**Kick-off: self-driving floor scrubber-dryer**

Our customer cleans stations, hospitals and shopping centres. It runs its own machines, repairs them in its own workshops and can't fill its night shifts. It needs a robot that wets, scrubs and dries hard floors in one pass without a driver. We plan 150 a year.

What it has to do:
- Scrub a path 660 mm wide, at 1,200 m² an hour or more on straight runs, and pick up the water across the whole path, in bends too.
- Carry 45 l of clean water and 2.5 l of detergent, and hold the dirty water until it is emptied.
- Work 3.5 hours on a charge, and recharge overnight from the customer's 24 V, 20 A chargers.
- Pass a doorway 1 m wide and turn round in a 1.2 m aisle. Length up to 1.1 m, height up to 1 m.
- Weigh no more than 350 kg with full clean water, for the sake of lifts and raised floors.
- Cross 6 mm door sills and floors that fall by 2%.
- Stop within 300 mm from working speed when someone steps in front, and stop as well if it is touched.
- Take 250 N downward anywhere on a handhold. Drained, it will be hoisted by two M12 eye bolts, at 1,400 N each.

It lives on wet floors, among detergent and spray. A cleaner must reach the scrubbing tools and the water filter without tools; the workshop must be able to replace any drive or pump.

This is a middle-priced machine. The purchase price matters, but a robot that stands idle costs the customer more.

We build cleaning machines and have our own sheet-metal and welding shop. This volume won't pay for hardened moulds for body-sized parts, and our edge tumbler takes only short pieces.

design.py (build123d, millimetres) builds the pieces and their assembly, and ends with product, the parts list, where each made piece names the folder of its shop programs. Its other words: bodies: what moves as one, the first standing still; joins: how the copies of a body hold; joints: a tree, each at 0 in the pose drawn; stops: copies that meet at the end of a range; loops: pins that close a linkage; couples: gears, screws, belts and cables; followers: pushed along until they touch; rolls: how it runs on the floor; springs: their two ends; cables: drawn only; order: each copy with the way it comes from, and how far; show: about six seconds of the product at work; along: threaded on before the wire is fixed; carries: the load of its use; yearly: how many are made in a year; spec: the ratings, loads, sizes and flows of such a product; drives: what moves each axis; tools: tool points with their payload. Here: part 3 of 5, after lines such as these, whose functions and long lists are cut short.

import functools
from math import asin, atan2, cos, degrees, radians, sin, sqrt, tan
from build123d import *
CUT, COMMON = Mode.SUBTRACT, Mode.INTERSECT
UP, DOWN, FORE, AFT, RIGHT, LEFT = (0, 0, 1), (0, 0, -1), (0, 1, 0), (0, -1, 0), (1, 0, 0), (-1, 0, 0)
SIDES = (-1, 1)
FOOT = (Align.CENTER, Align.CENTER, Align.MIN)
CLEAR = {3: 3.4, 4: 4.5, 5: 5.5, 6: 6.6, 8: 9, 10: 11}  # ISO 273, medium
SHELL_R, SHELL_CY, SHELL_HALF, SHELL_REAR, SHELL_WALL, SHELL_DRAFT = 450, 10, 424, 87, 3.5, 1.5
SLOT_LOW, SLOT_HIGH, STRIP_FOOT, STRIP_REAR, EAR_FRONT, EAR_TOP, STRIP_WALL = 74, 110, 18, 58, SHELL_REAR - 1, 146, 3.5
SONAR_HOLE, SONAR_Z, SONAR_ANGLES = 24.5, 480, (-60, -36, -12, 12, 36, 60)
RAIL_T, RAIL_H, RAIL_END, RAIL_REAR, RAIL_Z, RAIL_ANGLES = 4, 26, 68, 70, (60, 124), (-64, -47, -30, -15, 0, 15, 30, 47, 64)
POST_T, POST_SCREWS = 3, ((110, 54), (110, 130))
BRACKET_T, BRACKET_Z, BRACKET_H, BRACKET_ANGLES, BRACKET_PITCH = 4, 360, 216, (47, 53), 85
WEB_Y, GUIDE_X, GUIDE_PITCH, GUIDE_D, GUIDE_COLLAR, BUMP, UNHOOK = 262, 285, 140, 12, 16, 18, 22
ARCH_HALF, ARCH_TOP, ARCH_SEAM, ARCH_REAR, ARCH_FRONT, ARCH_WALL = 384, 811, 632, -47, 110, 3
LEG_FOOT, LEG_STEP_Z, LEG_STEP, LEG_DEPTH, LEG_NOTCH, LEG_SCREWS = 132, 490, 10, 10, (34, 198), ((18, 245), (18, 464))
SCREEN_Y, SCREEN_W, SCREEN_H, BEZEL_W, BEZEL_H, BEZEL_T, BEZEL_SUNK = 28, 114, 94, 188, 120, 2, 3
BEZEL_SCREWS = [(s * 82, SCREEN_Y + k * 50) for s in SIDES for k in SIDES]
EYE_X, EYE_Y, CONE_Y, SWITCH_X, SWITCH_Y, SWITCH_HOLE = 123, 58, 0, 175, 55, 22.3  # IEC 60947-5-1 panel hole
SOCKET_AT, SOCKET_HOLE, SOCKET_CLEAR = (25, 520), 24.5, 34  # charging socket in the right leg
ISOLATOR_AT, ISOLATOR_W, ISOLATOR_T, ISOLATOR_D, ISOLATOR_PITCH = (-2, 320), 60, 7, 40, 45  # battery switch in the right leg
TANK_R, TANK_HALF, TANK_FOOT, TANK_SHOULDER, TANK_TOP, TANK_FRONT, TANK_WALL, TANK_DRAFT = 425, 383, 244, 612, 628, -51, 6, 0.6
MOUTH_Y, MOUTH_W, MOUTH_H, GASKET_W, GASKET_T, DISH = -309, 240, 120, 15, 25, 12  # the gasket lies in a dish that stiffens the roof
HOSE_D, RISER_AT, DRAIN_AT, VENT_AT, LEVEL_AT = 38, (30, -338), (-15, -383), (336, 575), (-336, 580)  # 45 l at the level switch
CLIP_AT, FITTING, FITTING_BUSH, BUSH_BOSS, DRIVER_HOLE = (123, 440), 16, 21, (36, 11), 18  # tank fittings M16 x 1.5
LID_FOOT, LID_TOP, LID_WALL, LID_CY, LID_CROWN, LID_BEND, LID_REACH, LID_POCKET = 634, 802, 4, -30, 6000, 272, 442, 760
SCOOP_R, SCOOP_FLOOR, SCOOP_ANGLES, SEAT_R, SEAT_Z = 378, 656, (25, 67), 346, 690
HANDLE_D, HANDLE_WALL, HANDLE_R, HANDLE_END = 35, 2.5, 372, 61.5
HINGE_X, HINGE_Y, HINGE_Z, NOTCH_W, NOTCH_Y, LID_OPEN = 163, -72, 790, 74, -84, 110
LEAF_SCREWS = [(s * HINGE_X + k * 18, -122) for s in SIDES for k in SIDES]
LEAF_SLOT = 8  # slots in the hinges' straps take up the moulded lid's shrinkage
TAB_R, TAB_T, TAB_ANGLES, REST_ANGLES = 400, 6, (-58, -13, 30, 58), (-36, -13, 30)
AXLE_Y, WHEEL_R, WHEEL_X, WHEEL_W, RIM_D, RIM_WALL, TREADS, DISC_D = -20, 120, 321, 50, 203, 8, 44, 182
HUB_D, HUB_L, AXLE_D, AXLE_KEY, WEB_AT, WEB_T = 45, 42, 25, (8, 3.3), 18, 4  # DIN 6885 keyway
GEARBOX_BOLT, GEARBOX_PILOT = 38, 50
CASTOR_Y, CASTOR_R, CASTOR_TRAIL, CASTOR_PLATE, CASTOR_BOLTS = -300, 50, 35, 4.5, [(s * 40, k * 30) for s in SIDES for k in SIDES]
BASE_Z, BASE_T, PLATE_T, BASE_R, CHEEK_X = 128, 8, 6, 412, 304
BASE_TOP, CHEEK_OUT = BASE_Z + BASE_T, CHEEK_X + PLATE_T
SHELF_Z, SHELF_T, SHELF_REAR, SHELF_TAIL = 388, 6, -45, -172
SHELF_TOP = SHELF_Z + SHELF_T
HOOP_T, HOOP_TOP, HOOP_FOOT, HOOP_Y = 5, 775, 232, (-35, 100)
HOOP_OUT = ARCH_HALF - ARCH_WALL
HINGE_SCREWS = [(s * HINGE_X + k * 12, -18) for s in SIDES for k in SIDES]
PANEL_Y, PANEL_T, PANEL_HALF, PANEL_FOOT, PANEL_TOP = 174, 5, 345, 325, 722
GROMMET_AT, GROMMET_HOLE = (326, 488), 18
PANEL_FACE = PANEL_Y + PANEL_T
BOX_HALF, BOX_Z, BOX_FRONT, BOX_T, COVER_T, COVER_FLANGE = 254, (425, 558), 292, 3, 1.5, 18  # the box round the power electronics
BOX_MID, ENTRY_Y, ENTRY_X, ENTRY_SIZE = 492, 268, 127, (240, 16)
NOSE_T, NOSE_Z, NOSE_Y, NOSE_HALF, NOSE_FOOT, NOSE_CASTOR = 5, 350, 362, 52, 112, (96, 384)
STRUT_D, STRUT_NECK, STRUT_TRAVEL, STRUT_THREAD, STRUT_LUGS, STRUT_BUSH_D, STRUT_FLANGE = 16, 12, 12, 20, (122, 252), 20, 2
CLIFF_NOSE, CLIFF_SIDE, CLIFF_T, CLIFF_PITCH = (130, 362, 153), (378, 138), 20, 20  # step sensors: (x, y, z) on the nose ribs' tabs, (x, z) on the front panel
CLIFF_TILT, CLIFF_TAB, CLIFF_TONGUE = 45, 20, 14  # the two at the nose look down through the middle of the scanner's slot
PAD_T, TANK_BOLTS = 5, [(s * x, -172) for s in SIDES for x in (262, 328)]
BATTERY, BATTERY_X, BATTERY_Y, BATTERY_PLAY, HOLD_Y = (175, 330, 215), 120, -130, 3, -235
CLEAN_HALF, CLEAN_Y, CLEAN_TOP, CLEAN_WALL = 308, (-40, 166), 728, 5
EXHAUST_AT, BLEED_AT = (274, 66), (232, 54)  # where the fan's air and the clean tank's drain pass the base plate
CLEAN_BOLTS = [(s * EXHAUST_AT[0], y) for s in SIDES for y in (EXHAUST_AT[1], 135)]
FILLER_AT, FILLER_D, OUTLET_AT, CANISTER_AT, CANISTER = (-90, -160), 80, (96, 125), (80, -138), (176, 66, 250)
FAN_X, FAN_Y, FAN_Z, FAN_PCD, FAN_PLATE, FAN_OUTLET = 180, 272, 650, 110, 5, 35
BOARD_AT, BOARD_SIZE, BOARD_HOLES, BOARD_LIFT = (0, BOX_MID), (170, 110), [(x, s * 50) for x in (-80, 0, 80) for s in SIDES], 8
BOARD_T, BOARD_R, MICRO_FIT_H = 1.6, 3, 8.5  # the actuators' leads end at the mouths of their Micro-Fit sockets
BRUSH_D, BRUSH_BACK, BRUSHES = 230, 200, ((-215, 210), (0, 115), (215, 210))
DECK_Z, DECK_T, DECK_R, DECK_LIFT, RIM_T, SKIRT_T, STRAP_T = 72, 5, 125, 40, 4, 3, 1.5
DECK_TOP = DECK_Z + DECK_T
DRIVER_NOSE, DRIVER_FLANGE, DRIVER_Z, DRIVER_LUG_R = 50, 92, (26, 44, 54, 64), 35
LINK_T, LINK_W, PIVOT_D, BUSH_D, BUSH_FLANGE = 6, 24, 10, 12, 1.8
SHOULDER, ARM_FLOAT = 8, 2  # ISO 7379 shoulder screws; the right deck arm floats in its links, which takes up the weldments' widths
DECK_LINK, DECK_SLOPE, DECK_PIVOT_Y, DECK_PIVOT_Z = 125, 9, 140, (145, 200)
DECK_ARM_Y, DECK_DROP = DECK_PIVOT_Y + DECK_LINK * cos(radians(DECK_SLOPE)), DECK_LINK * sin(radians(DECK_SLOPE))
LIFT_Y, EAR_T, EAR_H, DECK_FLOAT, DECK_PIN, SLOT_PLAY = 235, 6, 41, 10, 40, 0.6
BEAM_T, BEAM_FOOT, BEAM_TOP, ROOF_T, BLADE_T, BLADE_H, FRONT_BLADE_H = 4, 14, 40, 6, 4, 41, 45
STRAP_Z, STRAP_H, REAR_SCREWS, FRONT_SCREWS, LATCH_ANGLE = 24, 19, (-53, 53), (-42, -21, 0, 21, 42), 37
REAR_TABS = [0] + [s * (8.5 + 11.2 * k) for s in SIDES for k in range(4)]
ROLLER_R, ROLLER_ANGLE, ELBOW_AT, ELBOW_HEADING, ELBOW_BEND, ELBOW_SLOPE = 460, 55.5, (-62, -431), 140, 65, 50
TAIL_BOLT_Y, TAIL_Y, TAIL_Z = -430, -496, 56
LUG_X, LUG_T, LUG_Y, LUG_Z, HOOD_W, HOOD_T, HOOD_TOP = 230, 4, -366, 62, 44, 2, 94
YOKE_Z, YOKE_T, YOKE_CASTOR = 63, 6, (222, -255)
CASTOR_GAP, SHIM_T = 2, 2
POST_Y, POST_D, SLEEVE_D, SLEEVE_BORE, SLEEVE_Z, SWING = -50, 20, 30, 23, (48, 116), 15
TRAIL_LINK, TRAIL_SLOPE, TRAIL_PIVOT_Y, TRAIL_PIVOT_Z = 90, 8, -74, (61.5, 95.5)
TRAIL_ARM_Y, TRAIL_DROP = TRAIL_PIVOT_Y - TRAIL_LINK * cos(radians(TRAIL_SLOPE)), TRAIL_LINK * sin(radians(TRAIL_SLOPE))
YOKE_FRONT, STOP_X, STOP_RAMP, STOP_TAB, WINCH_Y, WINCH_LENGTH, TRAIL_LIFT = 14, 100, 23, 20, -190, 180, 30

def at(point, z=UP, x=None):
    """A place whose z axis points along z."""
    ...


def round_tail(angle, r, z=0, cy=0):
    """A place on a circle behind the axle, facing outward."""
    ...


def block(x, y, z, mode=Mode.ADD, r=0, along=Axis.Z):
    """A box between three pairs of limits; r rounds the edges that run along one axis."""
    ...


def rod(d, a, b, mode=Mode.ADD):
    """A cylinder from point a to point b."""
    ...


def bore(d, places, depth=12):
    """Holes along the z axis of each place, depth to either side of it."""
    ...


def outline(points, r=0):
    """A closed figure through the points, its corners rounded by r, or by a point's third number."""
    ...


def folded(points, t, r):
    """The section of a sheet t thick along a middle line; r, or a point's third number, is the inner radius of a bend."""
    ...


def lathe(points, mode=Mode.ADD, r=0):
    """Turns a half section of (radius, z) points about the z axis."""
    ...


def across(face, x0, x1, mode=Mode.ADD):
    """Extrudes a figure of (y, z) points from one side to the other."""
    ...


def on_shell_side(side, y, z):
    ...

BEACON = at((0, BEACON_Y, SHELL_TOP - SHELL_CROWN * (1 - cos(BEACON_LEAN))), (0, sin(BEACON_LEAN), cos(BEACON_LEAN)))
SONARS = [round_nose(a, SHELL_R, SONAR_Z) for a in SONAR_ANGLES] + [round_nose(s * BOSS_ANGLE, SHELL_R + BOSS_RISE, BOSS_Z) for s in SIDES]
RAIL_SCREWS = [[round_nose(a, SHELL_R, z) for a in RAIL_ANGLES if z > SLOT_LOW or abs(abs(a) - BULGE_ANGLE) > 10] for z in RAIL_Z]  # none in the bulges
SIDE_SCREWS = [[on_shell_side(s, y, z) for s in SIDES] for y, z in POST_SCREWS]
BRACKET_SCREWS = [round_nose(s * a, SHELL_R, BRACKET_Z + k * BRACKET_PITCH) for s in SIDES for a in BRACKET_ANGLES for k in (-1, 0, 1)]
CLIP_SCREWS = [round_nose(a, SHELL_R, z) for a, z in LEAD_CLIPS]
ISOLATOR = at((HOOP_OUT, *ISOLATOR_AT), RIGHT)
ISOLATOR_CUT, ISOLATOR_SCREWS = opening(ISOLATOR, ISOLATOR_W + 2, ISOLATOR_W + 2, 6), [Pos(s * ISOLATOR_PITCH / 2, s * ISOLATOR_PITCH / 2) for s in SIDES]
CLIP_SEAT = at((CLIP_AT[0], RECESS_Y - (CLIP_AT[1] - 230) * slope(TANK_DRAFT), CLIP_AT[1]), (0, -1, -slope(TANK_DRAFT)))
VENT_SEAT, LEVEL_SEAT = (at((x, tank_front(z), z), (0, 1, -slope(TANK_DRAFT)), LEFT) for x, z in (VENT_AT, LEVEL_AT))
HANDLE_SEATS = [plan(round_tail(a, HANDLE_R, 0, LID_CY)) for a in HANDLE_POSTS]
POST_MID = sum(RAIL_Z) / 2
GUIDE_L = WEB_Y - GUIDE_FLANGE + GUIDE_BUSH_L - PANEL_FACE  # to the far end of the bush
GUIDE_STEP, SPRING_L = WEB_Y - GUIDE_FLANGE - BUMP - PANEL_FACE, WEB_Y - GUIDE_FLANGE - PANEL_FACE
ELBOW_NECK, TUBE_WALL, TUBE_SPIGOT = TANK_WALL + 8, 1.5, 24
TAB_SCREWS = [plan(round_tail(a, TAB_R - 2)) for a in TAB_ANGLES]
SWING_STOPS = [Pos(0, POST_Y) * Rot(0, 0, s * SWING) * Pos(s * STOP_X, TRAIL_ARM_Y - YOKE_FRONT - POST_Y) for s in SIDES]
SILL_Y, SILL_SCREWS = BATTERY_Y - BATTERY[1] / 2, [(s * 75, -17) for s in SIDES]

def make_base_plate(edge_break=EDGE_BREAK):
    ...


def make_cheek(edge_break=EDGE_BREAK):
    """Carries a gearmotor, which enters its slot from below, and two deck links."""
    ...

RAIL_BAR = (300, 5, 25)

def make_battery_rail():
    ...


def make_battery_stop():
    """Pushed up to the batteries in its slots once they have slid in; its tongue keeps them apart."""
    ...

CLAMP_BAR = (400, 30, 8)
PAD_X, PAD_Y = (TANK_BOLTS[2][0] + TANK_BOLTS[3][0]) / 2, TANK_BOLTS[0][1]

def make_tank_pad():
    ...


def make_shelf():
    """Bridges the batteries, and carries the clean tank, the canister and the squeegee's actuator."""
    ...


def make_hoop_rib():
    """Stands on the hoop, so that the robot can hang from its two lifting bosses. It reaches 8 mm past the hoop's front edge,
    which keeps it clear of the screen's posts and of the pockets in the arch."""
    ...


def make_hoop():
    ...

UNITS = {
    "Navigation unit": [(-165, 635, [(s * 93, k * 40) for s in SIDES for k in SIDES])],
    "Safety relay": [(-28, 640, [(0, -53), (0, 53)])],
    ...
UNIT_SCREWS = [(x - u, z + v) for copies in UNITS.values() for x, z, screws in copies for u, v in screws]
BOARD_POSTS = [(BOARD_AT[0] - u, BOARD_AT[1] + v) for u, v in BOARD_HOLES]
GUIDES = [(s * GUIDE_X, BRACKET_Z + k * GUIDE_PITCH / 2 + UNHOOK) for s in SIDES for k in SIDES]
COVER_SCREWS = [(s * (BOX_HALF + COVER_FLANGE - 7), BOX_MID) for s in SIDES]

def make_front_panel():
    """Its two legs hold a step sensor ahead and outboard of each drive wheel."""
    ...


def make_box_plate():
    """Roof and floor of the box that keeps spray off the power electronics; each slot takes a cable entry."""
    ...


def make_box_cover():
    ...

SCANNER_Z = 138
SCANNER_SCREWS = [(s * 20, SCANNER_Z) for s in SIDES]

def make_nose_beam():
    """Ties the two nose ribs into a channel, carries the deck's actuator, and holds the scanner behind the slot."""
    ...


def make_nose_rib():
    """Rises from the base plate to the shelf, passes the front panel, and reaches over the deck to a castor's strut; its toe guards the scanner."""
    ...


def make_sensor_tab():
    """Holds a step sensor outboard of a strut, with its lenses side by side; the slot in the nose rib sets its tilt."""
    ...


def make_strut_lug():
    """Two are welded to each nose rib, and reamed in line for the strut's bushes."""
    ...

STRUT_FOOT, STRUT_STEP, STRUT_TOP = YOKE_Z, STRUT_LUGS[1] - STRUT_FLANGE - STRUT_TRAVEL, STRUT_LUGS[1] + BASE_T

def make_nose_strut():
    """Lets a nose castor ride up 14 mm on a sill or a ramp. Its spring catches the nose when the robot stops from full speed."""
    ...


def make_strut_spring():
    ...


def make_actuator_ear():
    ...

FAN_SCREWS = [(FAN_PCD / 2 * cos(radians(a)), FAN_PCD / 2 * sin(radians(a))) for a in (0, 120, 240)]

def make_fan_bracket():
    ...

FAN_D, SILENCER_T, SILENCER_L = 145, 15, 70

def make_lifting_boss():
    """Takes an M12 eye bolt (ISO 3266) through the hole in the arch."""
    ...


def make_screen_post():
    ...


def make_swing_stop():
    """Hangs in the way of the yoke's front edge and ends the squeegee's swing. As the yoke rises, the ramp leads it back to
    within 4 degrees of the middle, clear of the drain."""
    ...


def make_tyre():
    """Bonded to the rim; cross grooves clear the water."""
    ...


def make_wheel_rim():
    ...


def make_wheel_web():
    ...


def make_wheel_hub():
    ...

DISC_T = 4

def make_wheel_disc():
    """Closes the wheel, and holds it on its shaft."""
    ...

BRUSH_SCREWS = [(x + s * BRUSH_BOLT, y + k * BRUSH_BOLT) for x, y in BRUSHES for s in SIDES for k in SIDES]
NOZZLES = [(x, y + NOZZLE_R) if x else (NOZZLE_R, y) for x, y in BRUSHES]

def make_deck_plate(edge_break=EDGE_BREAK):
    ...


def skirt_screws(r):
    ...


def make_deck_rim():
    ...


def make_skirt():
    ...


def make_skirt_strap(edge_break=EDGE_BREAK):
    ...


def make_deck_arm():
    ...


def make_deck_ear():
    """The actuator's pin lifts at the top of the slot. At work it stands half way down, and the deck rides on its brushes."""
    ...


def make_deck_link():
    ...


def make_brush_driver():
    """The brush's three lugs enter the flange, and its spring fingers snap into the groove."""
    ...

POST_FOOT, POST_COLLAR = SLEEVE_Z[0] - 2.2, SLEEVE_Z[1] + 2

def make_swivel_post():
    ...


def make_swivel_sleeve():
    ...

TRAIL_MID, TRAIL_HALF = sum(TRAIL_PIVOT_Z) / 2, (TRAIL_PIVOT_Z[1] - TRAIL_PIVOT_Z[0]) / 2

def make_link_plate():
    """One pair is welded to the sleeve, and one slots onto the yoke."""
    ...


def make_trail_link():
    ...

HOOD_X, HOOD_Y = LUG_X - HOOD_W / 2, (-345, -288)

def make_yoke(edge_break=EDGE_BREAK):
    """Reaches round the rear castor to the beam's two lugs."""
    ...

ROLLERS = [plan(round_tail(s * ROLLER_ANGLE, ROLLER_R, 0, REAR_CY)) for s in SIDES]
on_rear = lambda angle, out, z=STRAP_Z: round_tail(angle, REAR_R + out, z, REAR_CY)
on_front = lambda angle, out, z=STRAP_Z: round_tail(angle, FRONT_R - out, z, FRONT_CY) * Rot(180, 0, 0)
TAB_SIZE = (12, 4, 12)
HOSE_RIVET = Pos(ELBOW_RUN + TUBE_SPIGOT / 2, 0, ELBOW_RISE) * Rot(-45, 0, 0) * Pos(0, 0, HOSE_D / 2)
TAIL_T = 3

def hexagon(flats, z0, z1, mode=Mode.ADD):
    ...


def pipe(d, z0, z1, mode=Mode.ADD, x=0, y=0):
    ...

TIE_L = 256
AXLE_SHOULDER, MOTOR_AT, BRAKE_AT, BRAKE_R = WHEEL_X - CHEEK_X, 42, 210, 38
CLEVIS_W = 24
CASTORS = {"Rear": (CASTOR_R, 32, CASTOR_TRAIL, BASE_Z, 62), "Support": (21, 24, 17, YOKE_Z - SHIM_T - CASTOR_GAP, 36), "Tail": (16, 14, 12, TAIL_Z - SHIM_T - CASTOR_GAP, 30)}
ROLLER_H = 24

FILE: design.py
def make_hinge_strap():
    """Its moving half, whose heel meets the leaf when the lid is open."""
    drop, heel = LID_POCKET - HINGE_Z, radians(20 + LID_OPEN)
    with BuildPart() as strap:
        across(outline([(0, 0), (11 * cos(heel), 11 * sin(heel)), (-11, 4, 4), (-11, drop), (-62, drop), (-62, drop - 3), (-8, drop - 3), (-8, -4)]), -26, 26)
        rod(14.4, (-15.1, 0, 0), (15.1, 0, 0), CUT)
        for s in SIDES:
            rod(14, (s * 15.1, 0, 0), (s * 26, 0, 0))
        rod(6.04, (-34, 0, 0), (34, 0, 0), CUT)
        with BuildSketch(Plane.XY.offset(drop)):
            with Locations([(x - HINGE_X, y - HINGE_Y) for x, y in LEAF_SCREWS[2:]]):
                SlotOverall(LEAF_SLOT, CLEAR[5])
        extrude(amount=4, both=True, mode=CUT)
    return strap.part


# ---------------------------------------------------------------- Bought units on the front panel, and the batteries

FOOT_T, SOCKET_PITCH, STUD_PITCH = 2, 18, 20


def unit(name, w, h, d, r=4):
    """A case on a foot plate with the unit's screw holes."""
    screws = UNITS[name][0][2]
    x, y = max(w / 2, *(abs(u) + 7 for u, _ in screws)), max(h / 2, *(abs(v) + 7 for _, v in screws))
    block((-x, x), (-y, y), (0, FOOT_T), r=3)
    block((-w / 2, w / 2), (-h / 2, h / 2), (0, d), r=r)
    bore(CLEAR[5], [(u, v, 0) for u, v in screws], 3)


def barb(a, b):
    rod(10, a, b)
    rod(6, a, b, CUT)


def make_navigation_unit():
    with BuildPart() as case:
        unit("Navigation unit", 170, 120, 45)
        for x in range(-75, 76, 15):
            block((x - 1.5, x + 1.5), (-20, 56), (45, 55))
        for k in range(-4, 5):  # M12 sockets
            pipe(13, 45, 55, x=k * SOCKET_PITCH, y=-42)
    return case.part


def make_traction_controller():
    with BuildPart() as case:
        unit("Traction controller", 130, 105, 34)
        for k in range(6):
            pipe(12, 34, 42, x=(k - 2.5) * STUD_PITCH, y=-36)
        block((-25, 25), (25, 42), (34, 44))
    return case.part


def make_brush_controller():
    with BuildPart() as case:
        unit("Brush controller", 72, 56, 34)
        for s in SIDES:
            block((-32, 32), (s * 4, s * 20), (34, 44))
    return case.part


SOCKET_H, PLUG_L = 22, 28


def make_shell_socket():
    with BuildPart() as case:
        unit("Shell socket", 24, 24, SOCKET_H)
        pipe(12, SOCKET_H - 10, SOCKET_H, CUT)
    return case.part


def make_shell_plug():
    with BuildPart() as plug:
        lathe([(0, -8), (6, -8), (6, 0), (7.5, 0), (7.5, 18), (4, PLUG_L), (0, PLUG_L)])
    return plug.part


def make_safety_relay():
    with BuildPart() as case:
        unit("Safety relay", 66, 90, 62, 2)
        for s in SIDES:
            block((-31, 31), (s * 28, s * 42), (62, 70))
    return case.part


def make_converter():
    with BuildPart() as case:
        unit("Converter", 50, 100, 28)
        for s in SIDES:
            block((-15, 15), (s * 32, s * 44), (28, 36))
    return case.part


def make_main_contactor():
    with BuildPart() as case:
        unit("Main contactor", 50, 50, 58, 20)
        for s in SIDES:
            pipe(8, 58, 70, x=s * 13)
    return case.part


def make_power_relay():
    with BuildPart() as case:
        unit("Power relay", 30, 30, 34, 2)
        block((-12, 12), (-10, 10), (34, 44))
    return case.part


def make_fuse_block():
    with BuildPart() as case:
        unit("Fuse block", 45, 90, 22)
        for y in range(-20, 41, 12):
            block((-10, 10), (y - 2.5, y + 2.5), (22, 32))
        for s in SIDES:
            pipe(8, 22, 36, x=s * 12, y=-35)
    return case.part


def make_water_pump():
    with BuildPart() as case:
        unit("Water pump", 50, 58, 12)
        rod(52, (-20, 0, 34), (62, 0, 34))
        block((-58, -20), (-28, 28), (6, 62), r=8, along=Axis.X)
        for s in SIDES:
            barb((-40, s * 14, 62), (-40, s * 14, 78))
    return case.part


def make_water_valve():
    with BuildPart() as case:
        unit("Water valve", 30, 40, 36)
        barb((0, 10, 36), (0, 10, 52))
        for x in (-10, 0, 10):  # one outlet for each brush
            pipe(7, 36, 48, x=x, y=-10)
    return case.part


def make_strainer():
    with BuildPart() as case:
        unit("Strainer", 46, 30, 50, 6)
        rod(42, (0, -15, 27), (0, -62, 27))
        for s in SIDES:
            barb((s * 12, 0, 50), (s * 12, 0, 66))
        rod(5, (0, 15, 36), (0, 28, 36))  # detergent joins here
    return case.part


def make_water_cock():
    """Takes the tank's water through the panel, and shuts it off, feeds the strainer in front, or drains it below."""
    with BuildPart() as case:
        unit("Water cock", 30, 30, 40, 6)
        barb((0, 0, 0), (0, 0, -22))
        barb((0, 0, 40), (0, 0, 56))
        barb((0, -15, 24), (0, -32, 24))
        rod(10, (0, 15, 24), (0, 20, 24))
        block((-5, 5), (20, 25), (16, 56), r=3, along=Axis.Y)  # lever
    return case.part


def make_dosing_pump():
    with BuildPart() as case:
        unit("Dosing pump", 58, 56, 40, 10)
        pipe(50, 40, 60)
        for s in SIDES:
            rod(5, (s * 12, 15, 50), (s * 12, 36, 50))
    return case.part


SWITCH_BODY, PLUNGER_TIP = 58, WEB_Y - PANEL_FACE


def make_bumper_switch():
    with BuildPart() as case:
        unit("Bumper switch", 30, 30, SWITCH_BODY)
        pipe(8.06, 10, SWITCH_BODY, CUT)
    return case.part


def make_switch_plunger():
    with BuildPart() as plunger:
        lathe([(0, 10 + BUMP + 2), (4, 10 + BUMP + 2), (4, PLUNGER_TIP, 1.5), (0, PLUNGER_TIP)])
    return plunger.part


def make_side_sensor():
    with BuildPart() as case:
        unit("Side sensor", 22, 40, 60)
        for s in SIDES:
            pipe(12, 60, 64, y=s * 9)
    return case.part


TERMINAL_Y, POLE_TOP, LUG_PALM, LUG_REACH = 140, BATTERY[2] + 16, 3, 36


def make_battery():
    with BuildPart() as battery:
        Box(*BATTERY, align=FOOT)
        fillet(battery.edges().filter_by(Axis.Z), 8)
        for s in SIDES:
            pipe(20, BATTERY[2], POLE_TOP, y=s * TERMINAL_Y)
            pipe(8, POLE_TOP - 12, POLE_TOP, CUT, y=s * TERMINAL_Y)
    return battery.part


def make_battery_link():
    """Joins the two blocks in series; its fuse guards the leads as far as the fuse block."""
    with BuildPart() as strap:
        block((-BATTERY_X - 10, BATTERY_X + 10), (-10, 10), (0, LUG_PALM), r=9)
        block((-30, 30), (-12, 12), (-4, 10), r=3)
        bore(8.4, [(s * BATTERY_X, 0, 0) for s in SIDES])
    return strap.part


def make_cable_lug():
    with BuildPart() as lug:
        block((-8, 8), (-9, 20), (0, LUG_PALM), r=5)
        rod(10, (0, 14, 4), (0, LUG_REACH, 4))
        bore(8.4, [(0, 0, 0)])
    return lug.part


def make_terminal_boot():
    """Grips a pole and hoods its screw, and the lug or link that leaves toward +y; z = 0 is the pole's top."""
    foot = BATTERY[2] - POLE_TOP + 4
    with BuildPart() as boot:
        lathe([(0, foot), (13.5, foot), (13.5, 13, 4), (0, 13)])
        block((-13.5, 13.5), (0, LUG_REACH), (-3, 13), r=4, along=Axis.Y)
        pipe(19.4, foot, -3, CUT)
        pipe(22.5, -3, 10.5, CUT)
        block((-8.5, 8.5), (0, LUG_REACH), (foot, -3), CUT)
        block((-10.6, 10.6), (0, LUG_REACH), (-3, 10.5), CUT)
    return boot.part


# ---------------------------------------------------------------- Bought plumbing


CANISTER_CAP = (55, CANISTER[2] + 22)


def make_canister():
    """2.5 l of detergent."""
    (x, y, h), (cap, top) = (CANISTER[0] / 2, CANISTER[1] / 2, CANISTER[2]), CANISTER_CAP
    with BuildPart() as can:
        block((-x, x), (-y, y), (0, h), r=15)
        block((2 - x, x - 2), (2 - y, y - 2), (2, h - 2), CUT, 13)
        pipe(45, h, top, x=cap)
        block((-62, 0), (-9, 9), (h, h + 30), r=6, along=Axis.Y)
        block((-52, -10), (-10, 10), (h, h + 20), CUT)
    return can.part


def make_filler_cap():
    """A vented plug."""
    with BuildPart() as cap:
        lathe([(2, 10), (FILLER_D / 2 + 8, 10, 3), (FILLER_D / 2 + 8, 0), (FILLER_D / 2 + 0.8, 0), (FILLER_D / 2 + 0.8, -8), (FILLER_D / 2 - 1, -12), (FILLER_D / 2 - 3, -12), (FILLER_D / 2 - 3, 7), (2, 7)])
    return cap.part


def make_tank_outlet():
    with BuildPart() as outlet:
        lathe([(3.5, -FITTING), (FITTING / 2, -FITTING), (FITTING / 2, 0), (13, 0), (13, 6), (5, 6), (5, 24), (3.5, 24)])
    return outlet.part


def make_tank_bush():
    """A threaded boss of the tank's own plastic, spin-welded on by its flange."""
    d, high = BUSH_BOSS
    with BuildPart() as bush:
        pipe(d, 0, high)
        pipe(FITTING_BUSH, high - FITTING, 0)
        pipe(FITTING, high - FITTING, high, CUT)
    return bush.part


def make_level_switch():
    with BuildPart() as switch:
        lathe([(0, -60), (7, -60, 3), (7, -FITTING - 1), (FITTING / 2, -FITTING), (FITTING / 2, 0), (13, 0), (13, 8), (0, 8)])
    return switch.part


def make_nozzle():
    with BuildPart() as nozzle:
        pipe(5, -6, 0)
        hexagon(8, 0, 4)
        pipe(4.5, 4, 14)
        pipe(2.5, -6, 14, CUT)
    return nozzle.part


def make_grommet():
    r = GROMMET_HOLE / 2
    with BuildPart() as grommet:
        lathe([(5, 2), (r + 1.5, 2), (r + 1.5, 0), (r, 0), (r, -PANEL_T), (r + 0.7, -PANEL_T), (r - 0.5, -PANEL_T - 3), (5, -PANEL_T - 3)])
    return grommet.part


def make_cable_entry():
    """Its lips close round the cables."""
    length, wide = ENTRY_SIZE
    with BuildPart() as strip:
        for grow, z0, z1 in ((3, 0, 2), (0, -BOX_T, 0), (1.2, -BOX_T - 2, -BOX_T)):
            with BuildSketch(Plane.XY.offset(z0)):
                SlotOverall(length + grow, wide + grow)
                SlotOverall(length - 5, wide - 5, mode=CUT)
            extrude(amount=z1 - z0)
    return strip.part


EXHAUST_THREAD, EXHAUST_TOP = 18, 44


def make_exhaust_outlet():
    """Lets the fan's wet air out under the base plate, between the brushes and the squeegee."""
    r = HOSE_D / 2
    with BuildPart() as outlet:
        lathe([(r - 2.5, -3), (27, -3), (27, 0), (r + 1, 0), (r + 1, EXHAUST_THREAD), (r, EXHAUST_THREAD), (r, EXHAUST_TOP), (r - 2.5, EXHAUST_TOP)])
    return outlet.part


BALL_D, CAGE_AT, CAGE_FOOT, BALL_SEAT, CAGE_TOP, VENT_SPIGOT = 48, -58, -55, 30, 46, 30


def make_float_valve():
    """The ball rises to a seat under the tank's roof, and shuts the fan off at 45 l. It passes the wall toward +z, and y is up."""
    with BuildPart() as valve:
        pipe(HOSE_D + 2, -TANK_WALL, 12)
        pipe(HOSE_D, -12, VENT_SPIGOT)
        pipe(54, -TANK_WALL - 3, -TANK_WALL)
        rod(60, (0, CAGE_TOP, CAGE_AT), (0, CAGE_FOOT, CAGE_AT))
        block((-28, 28), (-20, CAGE_TOP), (-30, -10))
        block((-28, 28), (BALL_SEAT, CAGE_TOP), (CAGE_AT, -10))
        rod(54, (0, BALL_SEAT, CAGE_AT), (0, CAGE_FOOT + 3, CAGE_AT), CUT)
        rod(HOSE_D - 4, (0, CAGE_TOP - 1.5, CAGE_AT), (0, BALL_SEAT, CAGE_AT), CUT)
        block((-26.5, 26.5), (BALL_SEAT + 1.5, CAGE_TOP - 1.5), (CAGE_AT, -11.5), CUT)  # the air's way over and down to the hose
        block((-26.5, 26.5), (-18.5, CAGE_TOP - 1.5), (-28.5, -11.5), CUT)
        pipe(HOSE_D - 5, -12, VENT_SPIGOT, CUT)
        for x, z in (((-40, 40), (CAGE_AT - 13, CAGE_AT + 13)), ((-13, 13), (CAGE_AT - 35, CAGE_AT))):
            block(x, (CAGE_FOOT + 12, BALL_SEAT - 3), z, CUT)
    return valve.part


def make_float_ball():
    with BuildPart() as ball:
        Sphere(BALL_D / 2)
    return ball.part


DRAIN_Z, INLET_Z, DRAIN_SPIGOT = 111, 214, 48


def tank_elbow(z, wall):
    """Hangs under the recovery tank, whose floor's underside is z = 0, and is drawn onto its seal by a nut inside."""
    drop, r = z - TANK_FOOT, HOSE_D / 2
    with BuildPart() as elbow:
        with BuildLine(Plane.XZ) as path:
            FilletPolyline((0, -3), (0, drop), (DRAIN_SPIGOT, drop), radius=22)
        with BuildSketch(Plane.XY.offset(-3)):
            Circle(r)
            Circle(r - wall, mode=CUT)
        sweep(path=path.wire())
        lathe([(r - wall, -3), (27, -3), (27, 0), (r + 1, 0), (r + 1, ELBOW_NECK), (r - wall, ELBOW_NECK)])
    return elbow.part


def make_drain_elbow():
    return tank_elbow(DRAIN_Z, 2.5)


def make_inlet_elbow():
    return tank_elbow(INLET_Z, TUBE_WALL)


CUFF_TOP, CUFF_FOOT, CUFF_D = Vector(107, -406, 520), Vector(158, -421, 264), 44
CUFF_WAY = (CUFF_TOP - CUFF_FOOT).normalized()
HOSE_END = Vector(DRAIN_AT[0] + DRAIN_SPIGOT - 24, DRAIN_AT[1], DRAIN_Z)


def make_drain_hose():
    """Corrugated, between its two cuffs; it stands in the product's coordinates."""
    path = Edge.make_spline([CUFF_FOOT, (169, -422, 195), (158, -418, 146), (114, -401, 119), HOSE_END + Vector(56, 0, 0)], [-CUFF_WAY, Vector(LEFT)])
    count = 2 * round(path.length / 7.5)
    planes, across_way = [], Vector(FORE)
    for k in range(count + 1):
        way = path % (k / count)
        across_way = (across_way - way * across_way.dot(way)).normalized()
        planes.append(Plane(origin=path @ (k / count), x_dir=across_way, z_dir=way))
    with BuildPart() as hose:
        add(Solid.make_loft([Wire.make_circle(22.5 if k % 2 else 19.5, p) for k, p in enumerate(planes)], ruled=True))
        add(Solid.make_loft([Wire.make_circle(17.5, p) for p in planes[::2]], ruled=True), mode=CUT)
    return hose.part


def make_drain_cuff():
    """The stiff end that hangs in the clip, with its cap and the cap's strap; z runs up from the hose."""
    top = (CUFF_TOP - CUFF_FOOT).length
    with BuildPart() as cuff:
        lathe([(17.5, 0), (26, 0), (26, 32, 2), (CUFF_D / 2, 34), (CUFF_D / 2, top - 68), (28, top - 66), (28, top - 42), (26, top - 41), (26, top - 30), (28, top - 29), (28, top - 16), (24, top - 14), (22, top, 5), (0, top), (0, top - 5), (17.5, top - 5)])
        across(folded([(0, top + 1), (-64, top + 1), (-64, top - 62), (-26, top - 62)], 2, 30), -9, 9)
        pipe(9, top, top + 4)
    return cuff.part


def make_hose_cuff():
    with BuildPart() as cuff:
        lathe([(HOSE_D / 2 - 1, 0), (22, 0), (22, 56), (17.5, 56), (17.5, 25), (HOSE_D / 2 - 1, 25)])
        lathe([(22, 6), (23, 6), (23, 18), (22, 18)])  # its worm clamp
        rod(9, (26, -13, 12), (26, 13, 12))
    return cuff.part


def make_hose_clip():
    """Grips the cuff in the tank's recess."""
    middle = CUFF_FOOT + CUFF_WAY * ((CLIP_AT[1] - CUFF_FOOT.Z) / CUFF_WAY.Z)
    a, b = ((CLIP_SEAT.inverse() * Pos(middle + CUFF_WAY * k)).position for k in (-30, 30))
    centre = (a + b) / 2
    with BuildPart() as clip:
        block((-13, 13), (-9, 9), (0, centre.Z - 18))
        rod(CUFF_D + 5, a, b)
        rod(CUFF_D, a, b, CUT)
        block((-40, 40), (-9, 9), (0, centre.Z + 7), COMMON)
        pipe(CLEAR[6], 0, 60, CUT)
        pipe(12, 4, 60, CUT)
    return clip.part


def make_tube_plug():
    with BuildPart() as plug:
        lathe([(0, -8), (HANDLE_D / 2 - HANDLE_WALL - 0.5, -8), (HANDLE_D / 2 - HANDLE_WALL, -2), (HANDLE_D / 2 - HANDLE_WALL, 0), (HANDLE_D / 2, 0), (HANDLE_D / 2, 5, 2), (0, 5)])
    return plug.part


# ---------------------------------------------------------------- Where each copy stands

HOME, OVER = Location(), Rot(0, 180, 0)
on_axle = lambda s, x: at((s * x, AXLE_Y, WHEEL_R), (s, 0, 0), (0, s, 0))
on_panel = lambda x, z, out=0: at((x, PANEL_FACE + out, z), FORE, LEFT)
sideways = lambda s, x, y, z: at((s * x, y, z), (s, 0, 0))
upward = lambda points, z: [Pos(x, y, z) for x, y in points]
downward = lambda points, z: [at((x, y, z), DOWN) for x, y in points]
behind = lambda place, depth: place * Pos(0, 0, -depth) * Rot(180, 0, 0)
pair = lambda x, y: [(s * x, y) for s in SIDES]

LIFT_TOP, LIFT_FOOT, WINCH_TOP = NOSE_Z - EAR_H, DECK_TOP + EAR_H, SHELF_Z - EAR_H
WINCH_FOOT, PLATE_OUT = WINCH_TOP - WINCH_LENGTH, SLEEVE_D / 2 + PLATE_T
# Each parallel link: side, the x of the plates that it bears on, and its two pivots as (y, z)
DECK_LINKS = [(s, CHEEK_OUT, (DECK_PIVOT_Y, z), (DECK_ARM_Y, z - DECK_DROP)) for s in SIDES for z in DECK_PIVOT_Z]

TRAIL_LINKS = [(s, PLATE_OUT, (TRAIL_PIVOT_Y, z), (TRAIL_ARM_Y, z - TRAIL_DROP)) for s in SIDES for z in TRAIL_PIVOT_Z]
on_link = lambda s, x, a, b: at((s * (x + BUSH_FLANGE + LINK_T / 2), *a), (s, 0, 0), (0, b[0] - a[0], b[1] - a[1]))
PIVOTS = [sideways(s, x, *end) for s, x, *ends in DECK_LINKS + TRAIL_LINKS for end in ends]
FLOATING = (6, 8)  # the pivots of the right deck arm
PIVOT_SEATS = [p * Pos(0, 0, -ARM_FLOAT * (k in FLOATING)) for k, p in enumerate(PIVOTS, 1)]
# Each castor: kind, place, and the angle at which it trails
SWIVELS = [("Rear", (0, CASTOR_Y), -90), *[("Support", p, -38) for p in pair(*YOKE_CASTOR)], ("Tail", (0, TAIL_Y), -110), *[("Support", p, 0) for p in pair(*NOSE_CASTOR)]]
fork_at = lambda kind, p, angle: Pos(*p, 0 if kind == "Rear" else CASTOR_GAP) * Rot(0, 0, angle)
wheel_at = lambda kind, p, angle: fork_at(kind, p, angle) * at((0, -CASTORS[kind][2], CASTORS[kind][0]), RIGHT)
ELBOW = Pos(*ELBOW_AT, BEAM_TOP) * Rot(0, 0, ELBOW_HEADING)
INLET = Pos(*RISER_AT, TANK_FOOT) * Rot(0, 0, 180)
BUSH_SEATS = [LEVEL_SEAT, *downward(pair(*OUTLET_AT), SHELF_TOP)]
CLIFF_SEATS = [Pos(s * CLIFF_NOSE[0], *CLIFF_NOSE[1:]) * Rot(-CLIFF_TILT, 0, 0) for s in SIDES]
CLIFFS = [p * Rot(0, 0, 180) for p in CLIFF_SEATS] + [at((x, PANEL_Y, z), AFT) for x, z in pair(*CLIFF_SIDE)]
STRUTS, POLES = pair(*NOSE_CASTOR), [(x, y, BASE_TOP + POLE_TOP) for k in (1, -1) for x, y in pair(BATTERY_X, BATTERY_Y + k * TERMINAL_Y)]
FAN = at((FAN_X, FAN_Y, FAN_Z), RIGHT, FORE)
HANDLE_ENDS = [round_tail(s * HANDLE_END, HANDLE_R, SEAT_Z + HANDLE_D / 2, LID_CY) * Rot(0, s * 90, 0) for s in SIDES]
NUT_SAG, CROWN_SAG = 0.35, 0.035  # flat faces stand on the shell's curve

PLACES = {
    "Base plate": [Pos(0, 0, BASE_Z)],
    "Cheek": upward(pair(CHEEK_X + PLATE_T / 2, 0), 0),
    "Battery rail": [Pos(x, y, BASE_TOP) * Rot(0, 0, 90) for x, y in pair(BATTERY_X + (BATTERY[0] + RAIL_BAR[1]) / 2 + BATTERY_PLAY, -105)] + [Pos(0, BATTERY_Y + (BATTERY[1] + RAIL_BAR[1]) / 2 + BATTERY_PLAY, BASE_TOP)],
    "Battery stop": [Pos(0, SILL_Y, BASE_TOP)],
    "Sill screw": [Pos(x, SILL_Y + y, BASE_TOP + BASE_T) for x, y in SILL_SCREWS],
    "Swing stop": SWING_STOPS,
    "Tank pad": upward(pair(PAD_X, PAD_Y), TANK_FOOT - PAD_T),
    "Shelf": [Pos(0, 0, SHELF_Z)],
    "Hoop rib": [Pos(0, HOOP_Y[1] + 8, 0)],
    "Front panel": [Pos(0, PANEL_Y, 0)],
    "Box plate": [Pos(0, 0, BOX_Z[0]), Pos(0, 0, BOX_Z[1] - BOX_T)],
    "Nose rib": upward(pair(NOSE_HALF + NOSE_T / 2, 0), 0),
    "Strut lug": [Pos(x, y, z) * Rot(0, 0, 180 * (x < 0)) for x, y in STRUTS for z in STRUT_LUGS],
    "Sensor tab": [p * Rot(0, 0, 180 * (s < 0)) for s, p in zip(SIDES, CLIFF_SEATS)],
    "Actuator ear": [Pos(0, LIFT_Y, NOSE_Z) * OVER, Pos(0, WINCH_Y, SHELF_Z) * OVER],
    "Fan bracket": [Pos(FAN_X, FAN_Y, FAN_Z)],
    "Lifting boss": upward(pair(EYE_X, EYE_Y), HOOP_TOP),
    "Screen post": upward(BEZEL_SCREWS, HOOP_TOP),
    # Running gear
    **{name: [on_axle(s, CHEEK_X) for s in SIDES] for name in ("Traction gearmotor", "Traction shaft")},
    "Gearmotor screw": [sideways(s, CHEEK_OUT, AXLE_Y + j * GEARBOX_BOLT, WHEEL_R + k * GEARBOX_BOLT) for s in SIDES for j in SIDES for k in SIDES],
    "Brake lever": [at((x, y, WHEEL_R + BRAKE_AT), FORE) for x, y in pair(CHEEK_X - MOTOR_AT, AXLE_Y + BRAKE_R)],
    **{name: [on_axle(s, WHEEL_X + out) for s in SIDES] for name, out in (("Wheel hub", 0), ("Wheel web", WEB_AT), ("Wheel rim", 0), ("Tyre", 0), ("Wheel disc", HUB_L), ("Wheel screw", HUB_L + DISC_T))},
    **{f"{kind} castor top": [fork_at(*c[:2], 0) for c in SWIVELS if c[0] == kind] for kind in CASTORS},
    **{f"{kind} castor fork": [fork_at(*c) for c in SWIVELS if c[0] == kind] for kind in CASTORS},
    **{f"{kind} castor wheel": [wheel_at(*c) for c in SWIVELS if c[0] == kind] for kind in CASTORS},
    "Castor screw": downward([(x, CASTOR_Y + y) for x, y in CASTOR_BOLTS], BASE_Z - CASTOR_PLATE),
    "Castor nut": upward(pair(*YOKE_CASTOR), YOKE_Z + YOKE_T) + [Pos(0, TAIL_Y, TAIL_Z + TAIL_T)],
    "Castor shim": [Pos(*p, CASTOR_GAP + CASTORS[kind][3]) for kind, p, _ in SWIVELS[1:]],
    **{name: upward(STRUTS, z) for name, z in (("Nose strut", 0), ("Strut spring", STRUT_FOOT), ("Strut bush", STRUT_LUGS[0] - STRUT_FLANGE), ("Neck bush", STRUT_LUGS[1] - STRUT_FLANGE),
                                               ("Strut washer", STRUT_TOP), ("Strut screw", STRUT_TOP + 2))},
    # Deck
    "Deck plate": [Pos(0, 0, DECK_Z)],
    "Deck arm": [Pos(x - ARM_FLOAT * (x > 0), y, DECK_TOP) for x, y in pair(CHEEK_X + PLATE_T / 2, DECK_ARM_Y)],
    "Deck ear": upward(pair(DECK_PIN / 2 - EAR_T / 2 - 0.5, LIFT_Y), DECK_TOP),
    "Skirt screw": skirt_screws(DECK_R + SKIRT_T + STRAP_T),
    **{name: downward(BRUSHES, DECK_TOP) for name in ("Brush gearmotor", "Brush shaft")},
    "Brush motor screw": downward(BRUSH_SCREWS, DECK_Z),
    **{name: upward(BRUSHES, 0) for name in ("Brush driver", "Brush")},
    "Driver washer": downward(BRUSHES, DRIVER_Z[0]),
    "Driver screw": downward(BRUSHES, DRIVER_Z[0] - 2),
    "Nozzle": upward(NOZZLES, DECK_TOP),
    "Deck link": [on_link(*k) for k in DECK_LINKS],
    "Trail link": [on_link(*k) for k in TRAIL_LINKS],
    "Link bush": PIVOTS,
    "Pivot screw": [p for k, p in enumerate(PIVOT_SEATS, 1) if k not in FLOATING],
    "Long pivot screw": [PIVOT_SEATS[k - 1] for k in FLOATING],
    "Pivot nut": [behind(p, PLATE_T) for p in PIVOT_SEATS],
    "Actuator case": [Pos(0, LIFT_Y, LIFT_TOP), Pos(0, WINCH_Y, WINCH_TOP)],
    "Actuator rod": [Pos(0, LIFT_Y, LIFT_FOOT), Pos(0, WINCH_Y, WINCH_FOOT)],
    "Actuator pin": [at((-CLEVIS_W / 2, LIFT_Y, LIFT_TOP), RIGHT)],
    "Deck pin": [at((-DECK_PIN / 2, LIFT_Y, LIFT_FOOT), RIGHT)],
    "Actuator nut": [sideways(-1, CLEVIS_W / 2, LIFT_Y, LIFT_TOP), sideways(-1, DECK_PIN / 2, LIFT_Y, LIFT_FOOT)],
    "Clevis bolt": [sideways(1, CLEVIS_W / 2, WINCH_Y, z) for z in (WINCH_TOP, WINCH_FOOT)],
    "Clevis nut": [sideways(-1, CLEVIS_W / 2, WINCH_Y, z) for z in (WINCH_TOP, WINCH_FOOT)],
    # Squeegee
    **{name: [Pos(0, POST_Y, 0)] for name in ("Swivel post", "Swivel sleeve")},
    "Post screw": [Pos(0, POST_Y, BASE_TOP)],
    "Swivel bush": [at((0, POST_Y, SLEEVE_Z[0] - 2)), at((0, POST_Y, SLEEVE_Z[1] + 2), DOWN)],
    "Swivel washer": downward([(0, POST_Y)], POST_FOOT),
    "Swivel screw": downward([(0, POST_Y)], POST_FOOT - 2.5),
    "Link plate": upward(pair(PLATE_OUT - PLATE_T / 2, TRAIL_PIVOT_Y), TRAIL_MID) + [p * Rot(0, 0, 180) for p in upward(pair(PLATE_OUT - PLATE_T / 2, TRAIL_ARM_Y), TRAIL_MID - TRAIL_DROP)],
    "Yoke": [Pos(0, 0, YOKE_Z)],
    "Hood": upward(pair(HOOD_X, 0), 0),
    "Rope eye": [Pos(0, WINCH_Y, YOKE_Z + YOKE_T)],
    "Beam roof": [Pos(0, 0, BEAM_TOP - ROOF_T)],
    "Blade tab": [on_rear(a, TAB_SIZE[2] / 2 - BEAM_T - 0.5) for a in REAR_TABS],
    "Beam lug": upward(pair(LUG_X + LUG_T / 2, LUG_Y), BEAM_TOP),
    "Suction elbow": [ELBOW],
    "Hose rivet": [ELBOW * HOSE_RIVET],
    "Lug bolt": [sideways(s, LUG_X + LUG_T, LUG_Y, LUG_Z) for s in SIDES],
    "Lug nut": [behind(sideways(s, LUG_X, LUG_Y, LUG_Z), HOOD_T) for s in SIDES],
    "Strap screw": [on_rear(a, BLADE_T + STRAP_T) for a in REAR_SCREWS] + [on_front(a, BLADE_T + STRAP_T) for a in FRONT_SCREWS],
    "Wing screw": [on_rear(LATCH_ANGLE, BLADE_T + STRAP_T)],
    **{name: upward(ROLLERS, BEAM_TOP) for name in ("Roller sleeve", "Roller core", "Roller tyre")},
    "Roller screw": upward(ROLLERS, BEAM_TOP + ROLLER_H + 1),
    "Tail bolt": [Pos(0, TAIL_BOLT_Y, BEAM_TOP + TAIL_T)],
    # Supply, electronics and pumps
    "Battery": upward(pair(BATTERY_X, BATTERY_Y), BASE_TOP),
    "Battery link": [Pos(0, BATTERY_Y - TERMINAL_Y, BASE_TOP + POLE_TOP)],
    "Cable lug": upward(pair(BATTERY_X, BATTERY_Y + TERMINAL_Y), BASE_TOP + POLE_TOP),
    "Terminal screw": [Pos(x, y, z + LUG_PALM) for x, y, z in POLES],
    "Terminal boot": [Pos(p) * Rot(0, 0, turn) for p, turn in zip(POLES, (0, 0, -90, 90))],
    "Isolator": [ISOLATOR],
    "Isolator screw": [ISOLATOR * p * Pos(0, 0, ISOLATOR_T) for p in ISOLATOR_SCREWS],
    "Battery clamp": [Pos(0, HOLD_Y, BASE_TOP + BATTERY[2])],
    "Tie rod": [Pos(0, HOLD_Y, BASE_Z - 12 + TIE_L)],
    "Clamp nut": [Pos(0, HOLD_Y, BASE_TOP + BATTERY[2] + CLAMP_BAR[2]), at((0, HOLD_Y, BASE_Z), DOWN)],
    **{name: [on_panel(x, z) for x, z, _ in copies] for name, copies in UNITS.items()},
    "Switch plunger": [on_panel(x, z) for x, z, _ in UNITS["Bumper switch"]],
    "Unit screw": [on_panel(x, z, FOOT_T) for x, z in UNIT_SCREWS],
    "Grommet": [on_panel(s * GROMMET_AT[0], GROMMET_AT[1]) for s in SIDES],
    "Cable entry": [p for z in (BOX_Z[0] + BOX_T, BOX_Z[1]) for p in upward(pair(ENTRY_X, ENTRY_Y), z)],
    "Cover screw": [on_panel(x, z, COVER_T) for x, z in COVER_SCREWS],
    "Shell plug": [on_panel(x, z, SOCKET_H) for x, z, _ in UNITS["Shell socket"]],
    "Standoff": [on_panel(x, z) for x, z in BOARD_POSTS],
    "Output board": [on_panel(*BOARD_AT, BOARD_LIFT)],
    "Board screw": [on_panel(x, z, BOARD_LIFT + BOARD_T) for x, z in BOARD_POSTS],
    "Suction fan": [FAN],
    "Fan silencer": [FAN * Pos(0, 0, -SILENCER_L - 1) * Rot(0, 0, 180 + FAN_OUTLET)],
    "Fan screw": [FAN * Pos(x, y, FAN_PLATE) for x, y in FAN_SCREWS],
    "Scanner": [at((0, NOSE_Y + NOSE_T, SCANNER_Z), FORE, LEFT)],
    "Scanner screw": [at((x, NOSE_Y, z), AFT) for x, z in SCANNER_SCREWS],
    "Floor sensor": CLIFFS,
    "Sensor screw": [p * Pos(k * CLIFF_PITCH / 2, 0, CLIFF_T) for p in CLIFFS for k in SIDES],
    "Charging socket": [sideways(1, HOOP_OUT, *SOCKET_AT)],
    "Socket nut": [behind(sideways(1, HOOP_OUT, *SOCKET_AT), HOOP_T)],
    # Tanks, bands and hoses
    "Tank insert": downward(TANK_BOLTS, TANK_FOOT) + downward(CLEAN_BOLTS, SHELF_TOP),
    "Tank screw": downward(TANK_BOLTS, TANK_FOOT - PAD_T) + downward(CLEAN_BOLTS, SHELF_Z),
    "Tank outlet": [BUSH_SEATS[2] * Pos(0, 0, BUSH_BOSS[1]), Pos(*BLEED_AT, BASE_TOP)],
    "Exhaust outlet": [Pos(*EXHAUST_AT, BASE_Z)],
    "Level switch": [p * Pos(0, 0, BUSH_BOSS[1]) for p in BUSH_SEATS[:2]],
    "Tank bush": BUSH_SEATS,
    "Filler cap": [Pos(*FILLER_AT, CLEAN_TOP)],
    "Canister": [Pos(*CANISTER_AT, SHELF_TOP)],
    "Float valve": [VENT_SEAT],
    "Float ball": [VENT_SEAT * Pos(0, CAGE_FOOT + 3 + BALL_D / 2, CAGE_AT)],
    "Tank nut": [VENT_SEAT, *upward([DRAIN_AT, RISER_AT], TANK_FOOT + TANK_WALL), Pos(*EXHAUST_AT, BASE_TOP)],
    "Inlet elbow": [INLET],
    "Riser pipe": [INLET * Pos(0, 0, ELBOW_NECK)],
    "Drain elbow": [Pos(*DRAIN_AT, TANK_FOOT)],
    "Drain cuff": [at(CUFF_FOOT, CUFF_WAY)],
    "Hose cuff": [at(HOSE_END, RIGHT)],
    "Clip insert": [CLIP_SEAT],
    "Hose clip": [CLIP_SEAT],
    "Clip screw": [CLIP_SEAT * Pos(0, 0, 4)],
    "Lid gasket": [Pos(0, MOUTH_Y, TANK_TOP - DISH)],
    "Band tab": [Pos(0, 0, z) * Rot(0, 0, a) for z, angles in ((BASE_TOP, TAB_ANGLES), (TANK_FOOT - TAB_T, REST_ANGLES)) for a in angles],
    "Band screw": downward(TAB_SCREWS, BASE_Z),
    # Lid and arch
    "Handle": [Pos(0, LID_CY, SEAT_Z)],
    "Tube plug": HANDLE_ENDS,
    "Handle post": upward(HANDLE_SEATS, LID_FOOT),
    "Handle washer": downward(HANDLE_SEATS, LID_FOOT),
    "Handle screw": downward(HANDLE_SEATS, LID_FOOT - 2),  # their heads stand on the tank's rim, and pass a load on the handle down to it
    **{name: upward(pair(HINGE_X, HINGE_Y), HINGE_Z) for name in ("Hinge leaf", "Hinge strap")},
    "Lid insert": downward(LEAF_SCREWS, LID_POCKET),
    "Lid screw": downward(LEAF_SCREWS, LID_POCKET - 3),
    "Hinge screw": upward(HINGE_SCREWS, HOOP_TOP + 3),
    "Leg screw": [sideways(s, ARCH_HALF, y, z) for s in SIDES for y, z in LEG_SCREWS],
    "Cone": upward(pair(EYE_X, CONE_Y), ARCH_TOP),
    "Cone screw": downward(pair(EYE_X, CONE_Y), ARCH_TOP - ARCH_WALL),
    "Key switch": [Pos(-SWITCH_X, SWITCH_Y, ARCH_TOP)],
    **{name: [Pos(SWITCH_X, SWITCH_Y, ARCH_TOP)] for name in ("Stop switch", "Stop button")},
    "Switch nut": downward(pair(SWITCH_X, SWITCH_Y), ARCH_TOP - ARCH_WALL),
    **{name: [Pos(0, SCREEN_Y, ARCH_TOP - BEZEL_SUNK)] for name in ("Bezel", "Screen")},
    "Bezel screw": upward(BEZEL_SCREWS, ARCH_TOP - BEZEL_SUNK + BEZEL_T),
    # Bumper
    **{name: [on_panel(x, z) for x, z in GUIDES] for name in ("Guide pin", "Bumper spring")},
    "Guide screw": [behind(on_panel(x, z), PANEL_T) for x, z in GUIDES],
    "Guide bush": [on_panel(x, z, SPRING_L) for x, z in GUIDES],
    "Stop washer": [on_panel(x, z, GUIDE_L) for x, z in GUIDES],
    "Stop screw": [on_panel(x, z, GUIDE_L + 1.6) for x, z in GUIDES],
    "Bumper bracket": [Pos(0, 0, BRACKET_Z) * OVER, Pos(0, 0, BRACKET_Z)],
    "Bumper rail": [Pos(0, 0, RAIL_Z[0]), Pos(0, 0, RAIL_Z[1]) * OVER],
    "Slot post": [on_shell_side(s, POST_SCREWS[0][0], POST_MID) * Pos(0, 0, -SHELL_WALL - RAIL_T - POST_T / 2) for s in SIDES],
    "Strip screw": RAIL_SCREWS[0] + SIDE_SCREWS[0],
    "Shell screw": RAIL_SCREWS[1] + SIDE_SCREWS[1],
    "Bracket screw": BRACKET_SCREWS,
    "Lead clip": [behind(p, SHELL_WALL) for p in CLIP_SCREWS],
    "Lead clip screw": CLIP_SCREWS,
    "Sonar": SONARS,
    "Sonar nut": [behind(p, SHELL_WALL + NUT_SAG * (k < len(SONAR_ANGLES))) for k, p in enumerate(SONARS)],
    **{name: [BEACON * Pos(0, 0, -CROWN_SAG)] for name in ("Beacon base", "Beacon lens")},
    "Beacon nut": [behind(BEACON, SHELL_WALL + CROWN_SAG)],
}


def placed(name, piece):
    """The piece's copies; a piece that is drawn where it stands has one."""
    return [place * piece for place in PLACES.get(name, [HOME])]


# Screws in metal that have no lock nut or jam nut are set with medium thread locker. Those that touch ABS have a nylon patch
# instead, as the locker would crack it
SCREWS = {
    "Gearmotor screw": "ISO4762 M8x16", "Wheel screw": "ISO7380 M8x16", "Castor screw": "ISO4762 M8x12", "Skirt screw": "ISO7380 M4x10", "Brush motor screw": "ISO4762 M6x12",
    "Driver screw": "ISO4017 M6x16", "Clevis bolt": "ISO4762 M10x40", "Post screw": "ISO4762 M10x20", "Swivel screw": "ISO4762 M8x16", "Lug bolt": "ISO4017 M6x16",
    "Strap screw": "ISO7380 M4x10", "Roller screw": "ISO7380 M5x30", "Tail bolt": "ISO4017 M6x10", "Unit screw": "ISO7380 M5x8", "Board screw": "ISO7045 M3x6",
    "Terminal screw": "ISO4017 M8x12", "Fan screw": "ISO4762 M5x12", "Sensor screw": "ISO7380 M5x25", "Tank screw": "ISO4762 M8x16", "Clip screw": "ISO4762 M6x12",
    "Band screw": "ISO7380 M6x16", "Handle screw": "ISO4017 M6x12", "Lid screw": "ISO7380 M5x12", "Hinge screw": "ISO7380 M5x8", "Cone screw": "ISO7380 M5x16",
    "Bezel screw": "ISO7045 M5x12", "Guide screw": "ISO4762 M8x16", "Stop screw": "ISO7380 M6x12", "Scanner screw": "ISO7380 M5x12", "Strut screw": "ISO7380 M6x12",
    "Sill screw": "ISO4762 M8x16", "Isolator screw": "ISO7380 M5x12", "Cover screw": "ISO7380 M5x8",
}
SKIN_SCREWS = {"Leg screw": (5, ARCH_WALL), "Strip screw": (4, STRIP_WALL), **{name: (4, SHELL_WALL) for name in ("Shell screw", "Bracket screw", "Lead clip screw")}}

if __name__ == "__main__":
    assembly = Compound(children=[
        *placed("Base plate", make_base_plate()),  # Base plate
        *placed("Cheek", make_cheek()),  # Cheek
        *placed("Battery rail", make_battery_rail()),  # Battery rail
        *placed("Battery stop", make_battery_stop()),  # Battery stop
        *placed("Swing stop", make_swing_stop()),  # Swing stop
        *placed("Tank pad", make_tank_pad()),  # Tank pad
        *placed("Shelf", make_shelf()),  # Shelf
        *placed("Hoop", make_hoop()),  # Hoop
        *placed("Hoop rib", make_hoop_rib()),  # Hoop rib
        *placed("Front panel", make_front_panel()),  # Front panel
        *placed("Nose beam", make_nose_beam()),  # Nose beam
        *placed("Nose rib", make_nose_rib()),  # Nose rib
        *placed("Strut lug", make_strut_lug()),  # Strut lug
        *placed("Sensor tab", make_sensor_tab()),  # Sensor tab
        *placed("Nose strut", make_nose_strut()),  # Nose strut
        *placed("Strut spring", make_strut_spring()),  # Strut spring
        *placed("Box plate", make_box_plate()),  # Box plate
        *placed("Box cover", make_box_cover()),  # Box cover
        *placed("Actuator ear", make_actuator_ear()),  # Actuator ear
        *placed("Fan bracket", make_fan_bracket()),  # Fan bracket
        *placed("Lifting boss", make_lifting_boss()),  # Lifting boss
        *placed("Screen post", make_screen_post()),  # Screen post
        *placed("Wheel hub", make_wheel_hub()),  # Wheel hub
        *placed("Wheel web", make_wheel_web()),  # Wheel web
        *placed("Wheel rim", make_wheel_rim()),  # Wheel rim
        *placed("Tyre", make_tyre()),  # Tyre
        *placed("Wheel disc", make_wheel_disc()),  # Wheel disc
        *placed("Deck plate", make_deck_plate()),  # Deck plate
        *placed("Deck rim", make_deck_rim()),  # Deck rim
        *placed("Deck arm", make_deck_arm()),  # Deck arm
        *placed("Deck ear", make_deck_ear()),  # Deck ear
        *placed("Skirt", make_skirt()),  # Skirt
        *placed("Skirt strap", make_skirt_strap()),  # Skirt strap
        *placed("Brush driver", make_brush_driver()),  # Brush driver
        *placed("Deck link", make_deck_link()),  # Deck link
        *placed("Swivel post", make_swivel_post()),  # Swivel post
        *placed("Swivel sleeve", make_swivel_sleeve()),  # Swivel sleeve
        *placed("Link plate", make_link_plate()),  # Link plate
        *placed("Trail link", make_trail_link()),  # Trail link
        *placed("Yoke", make_yoke()),  # Yoke
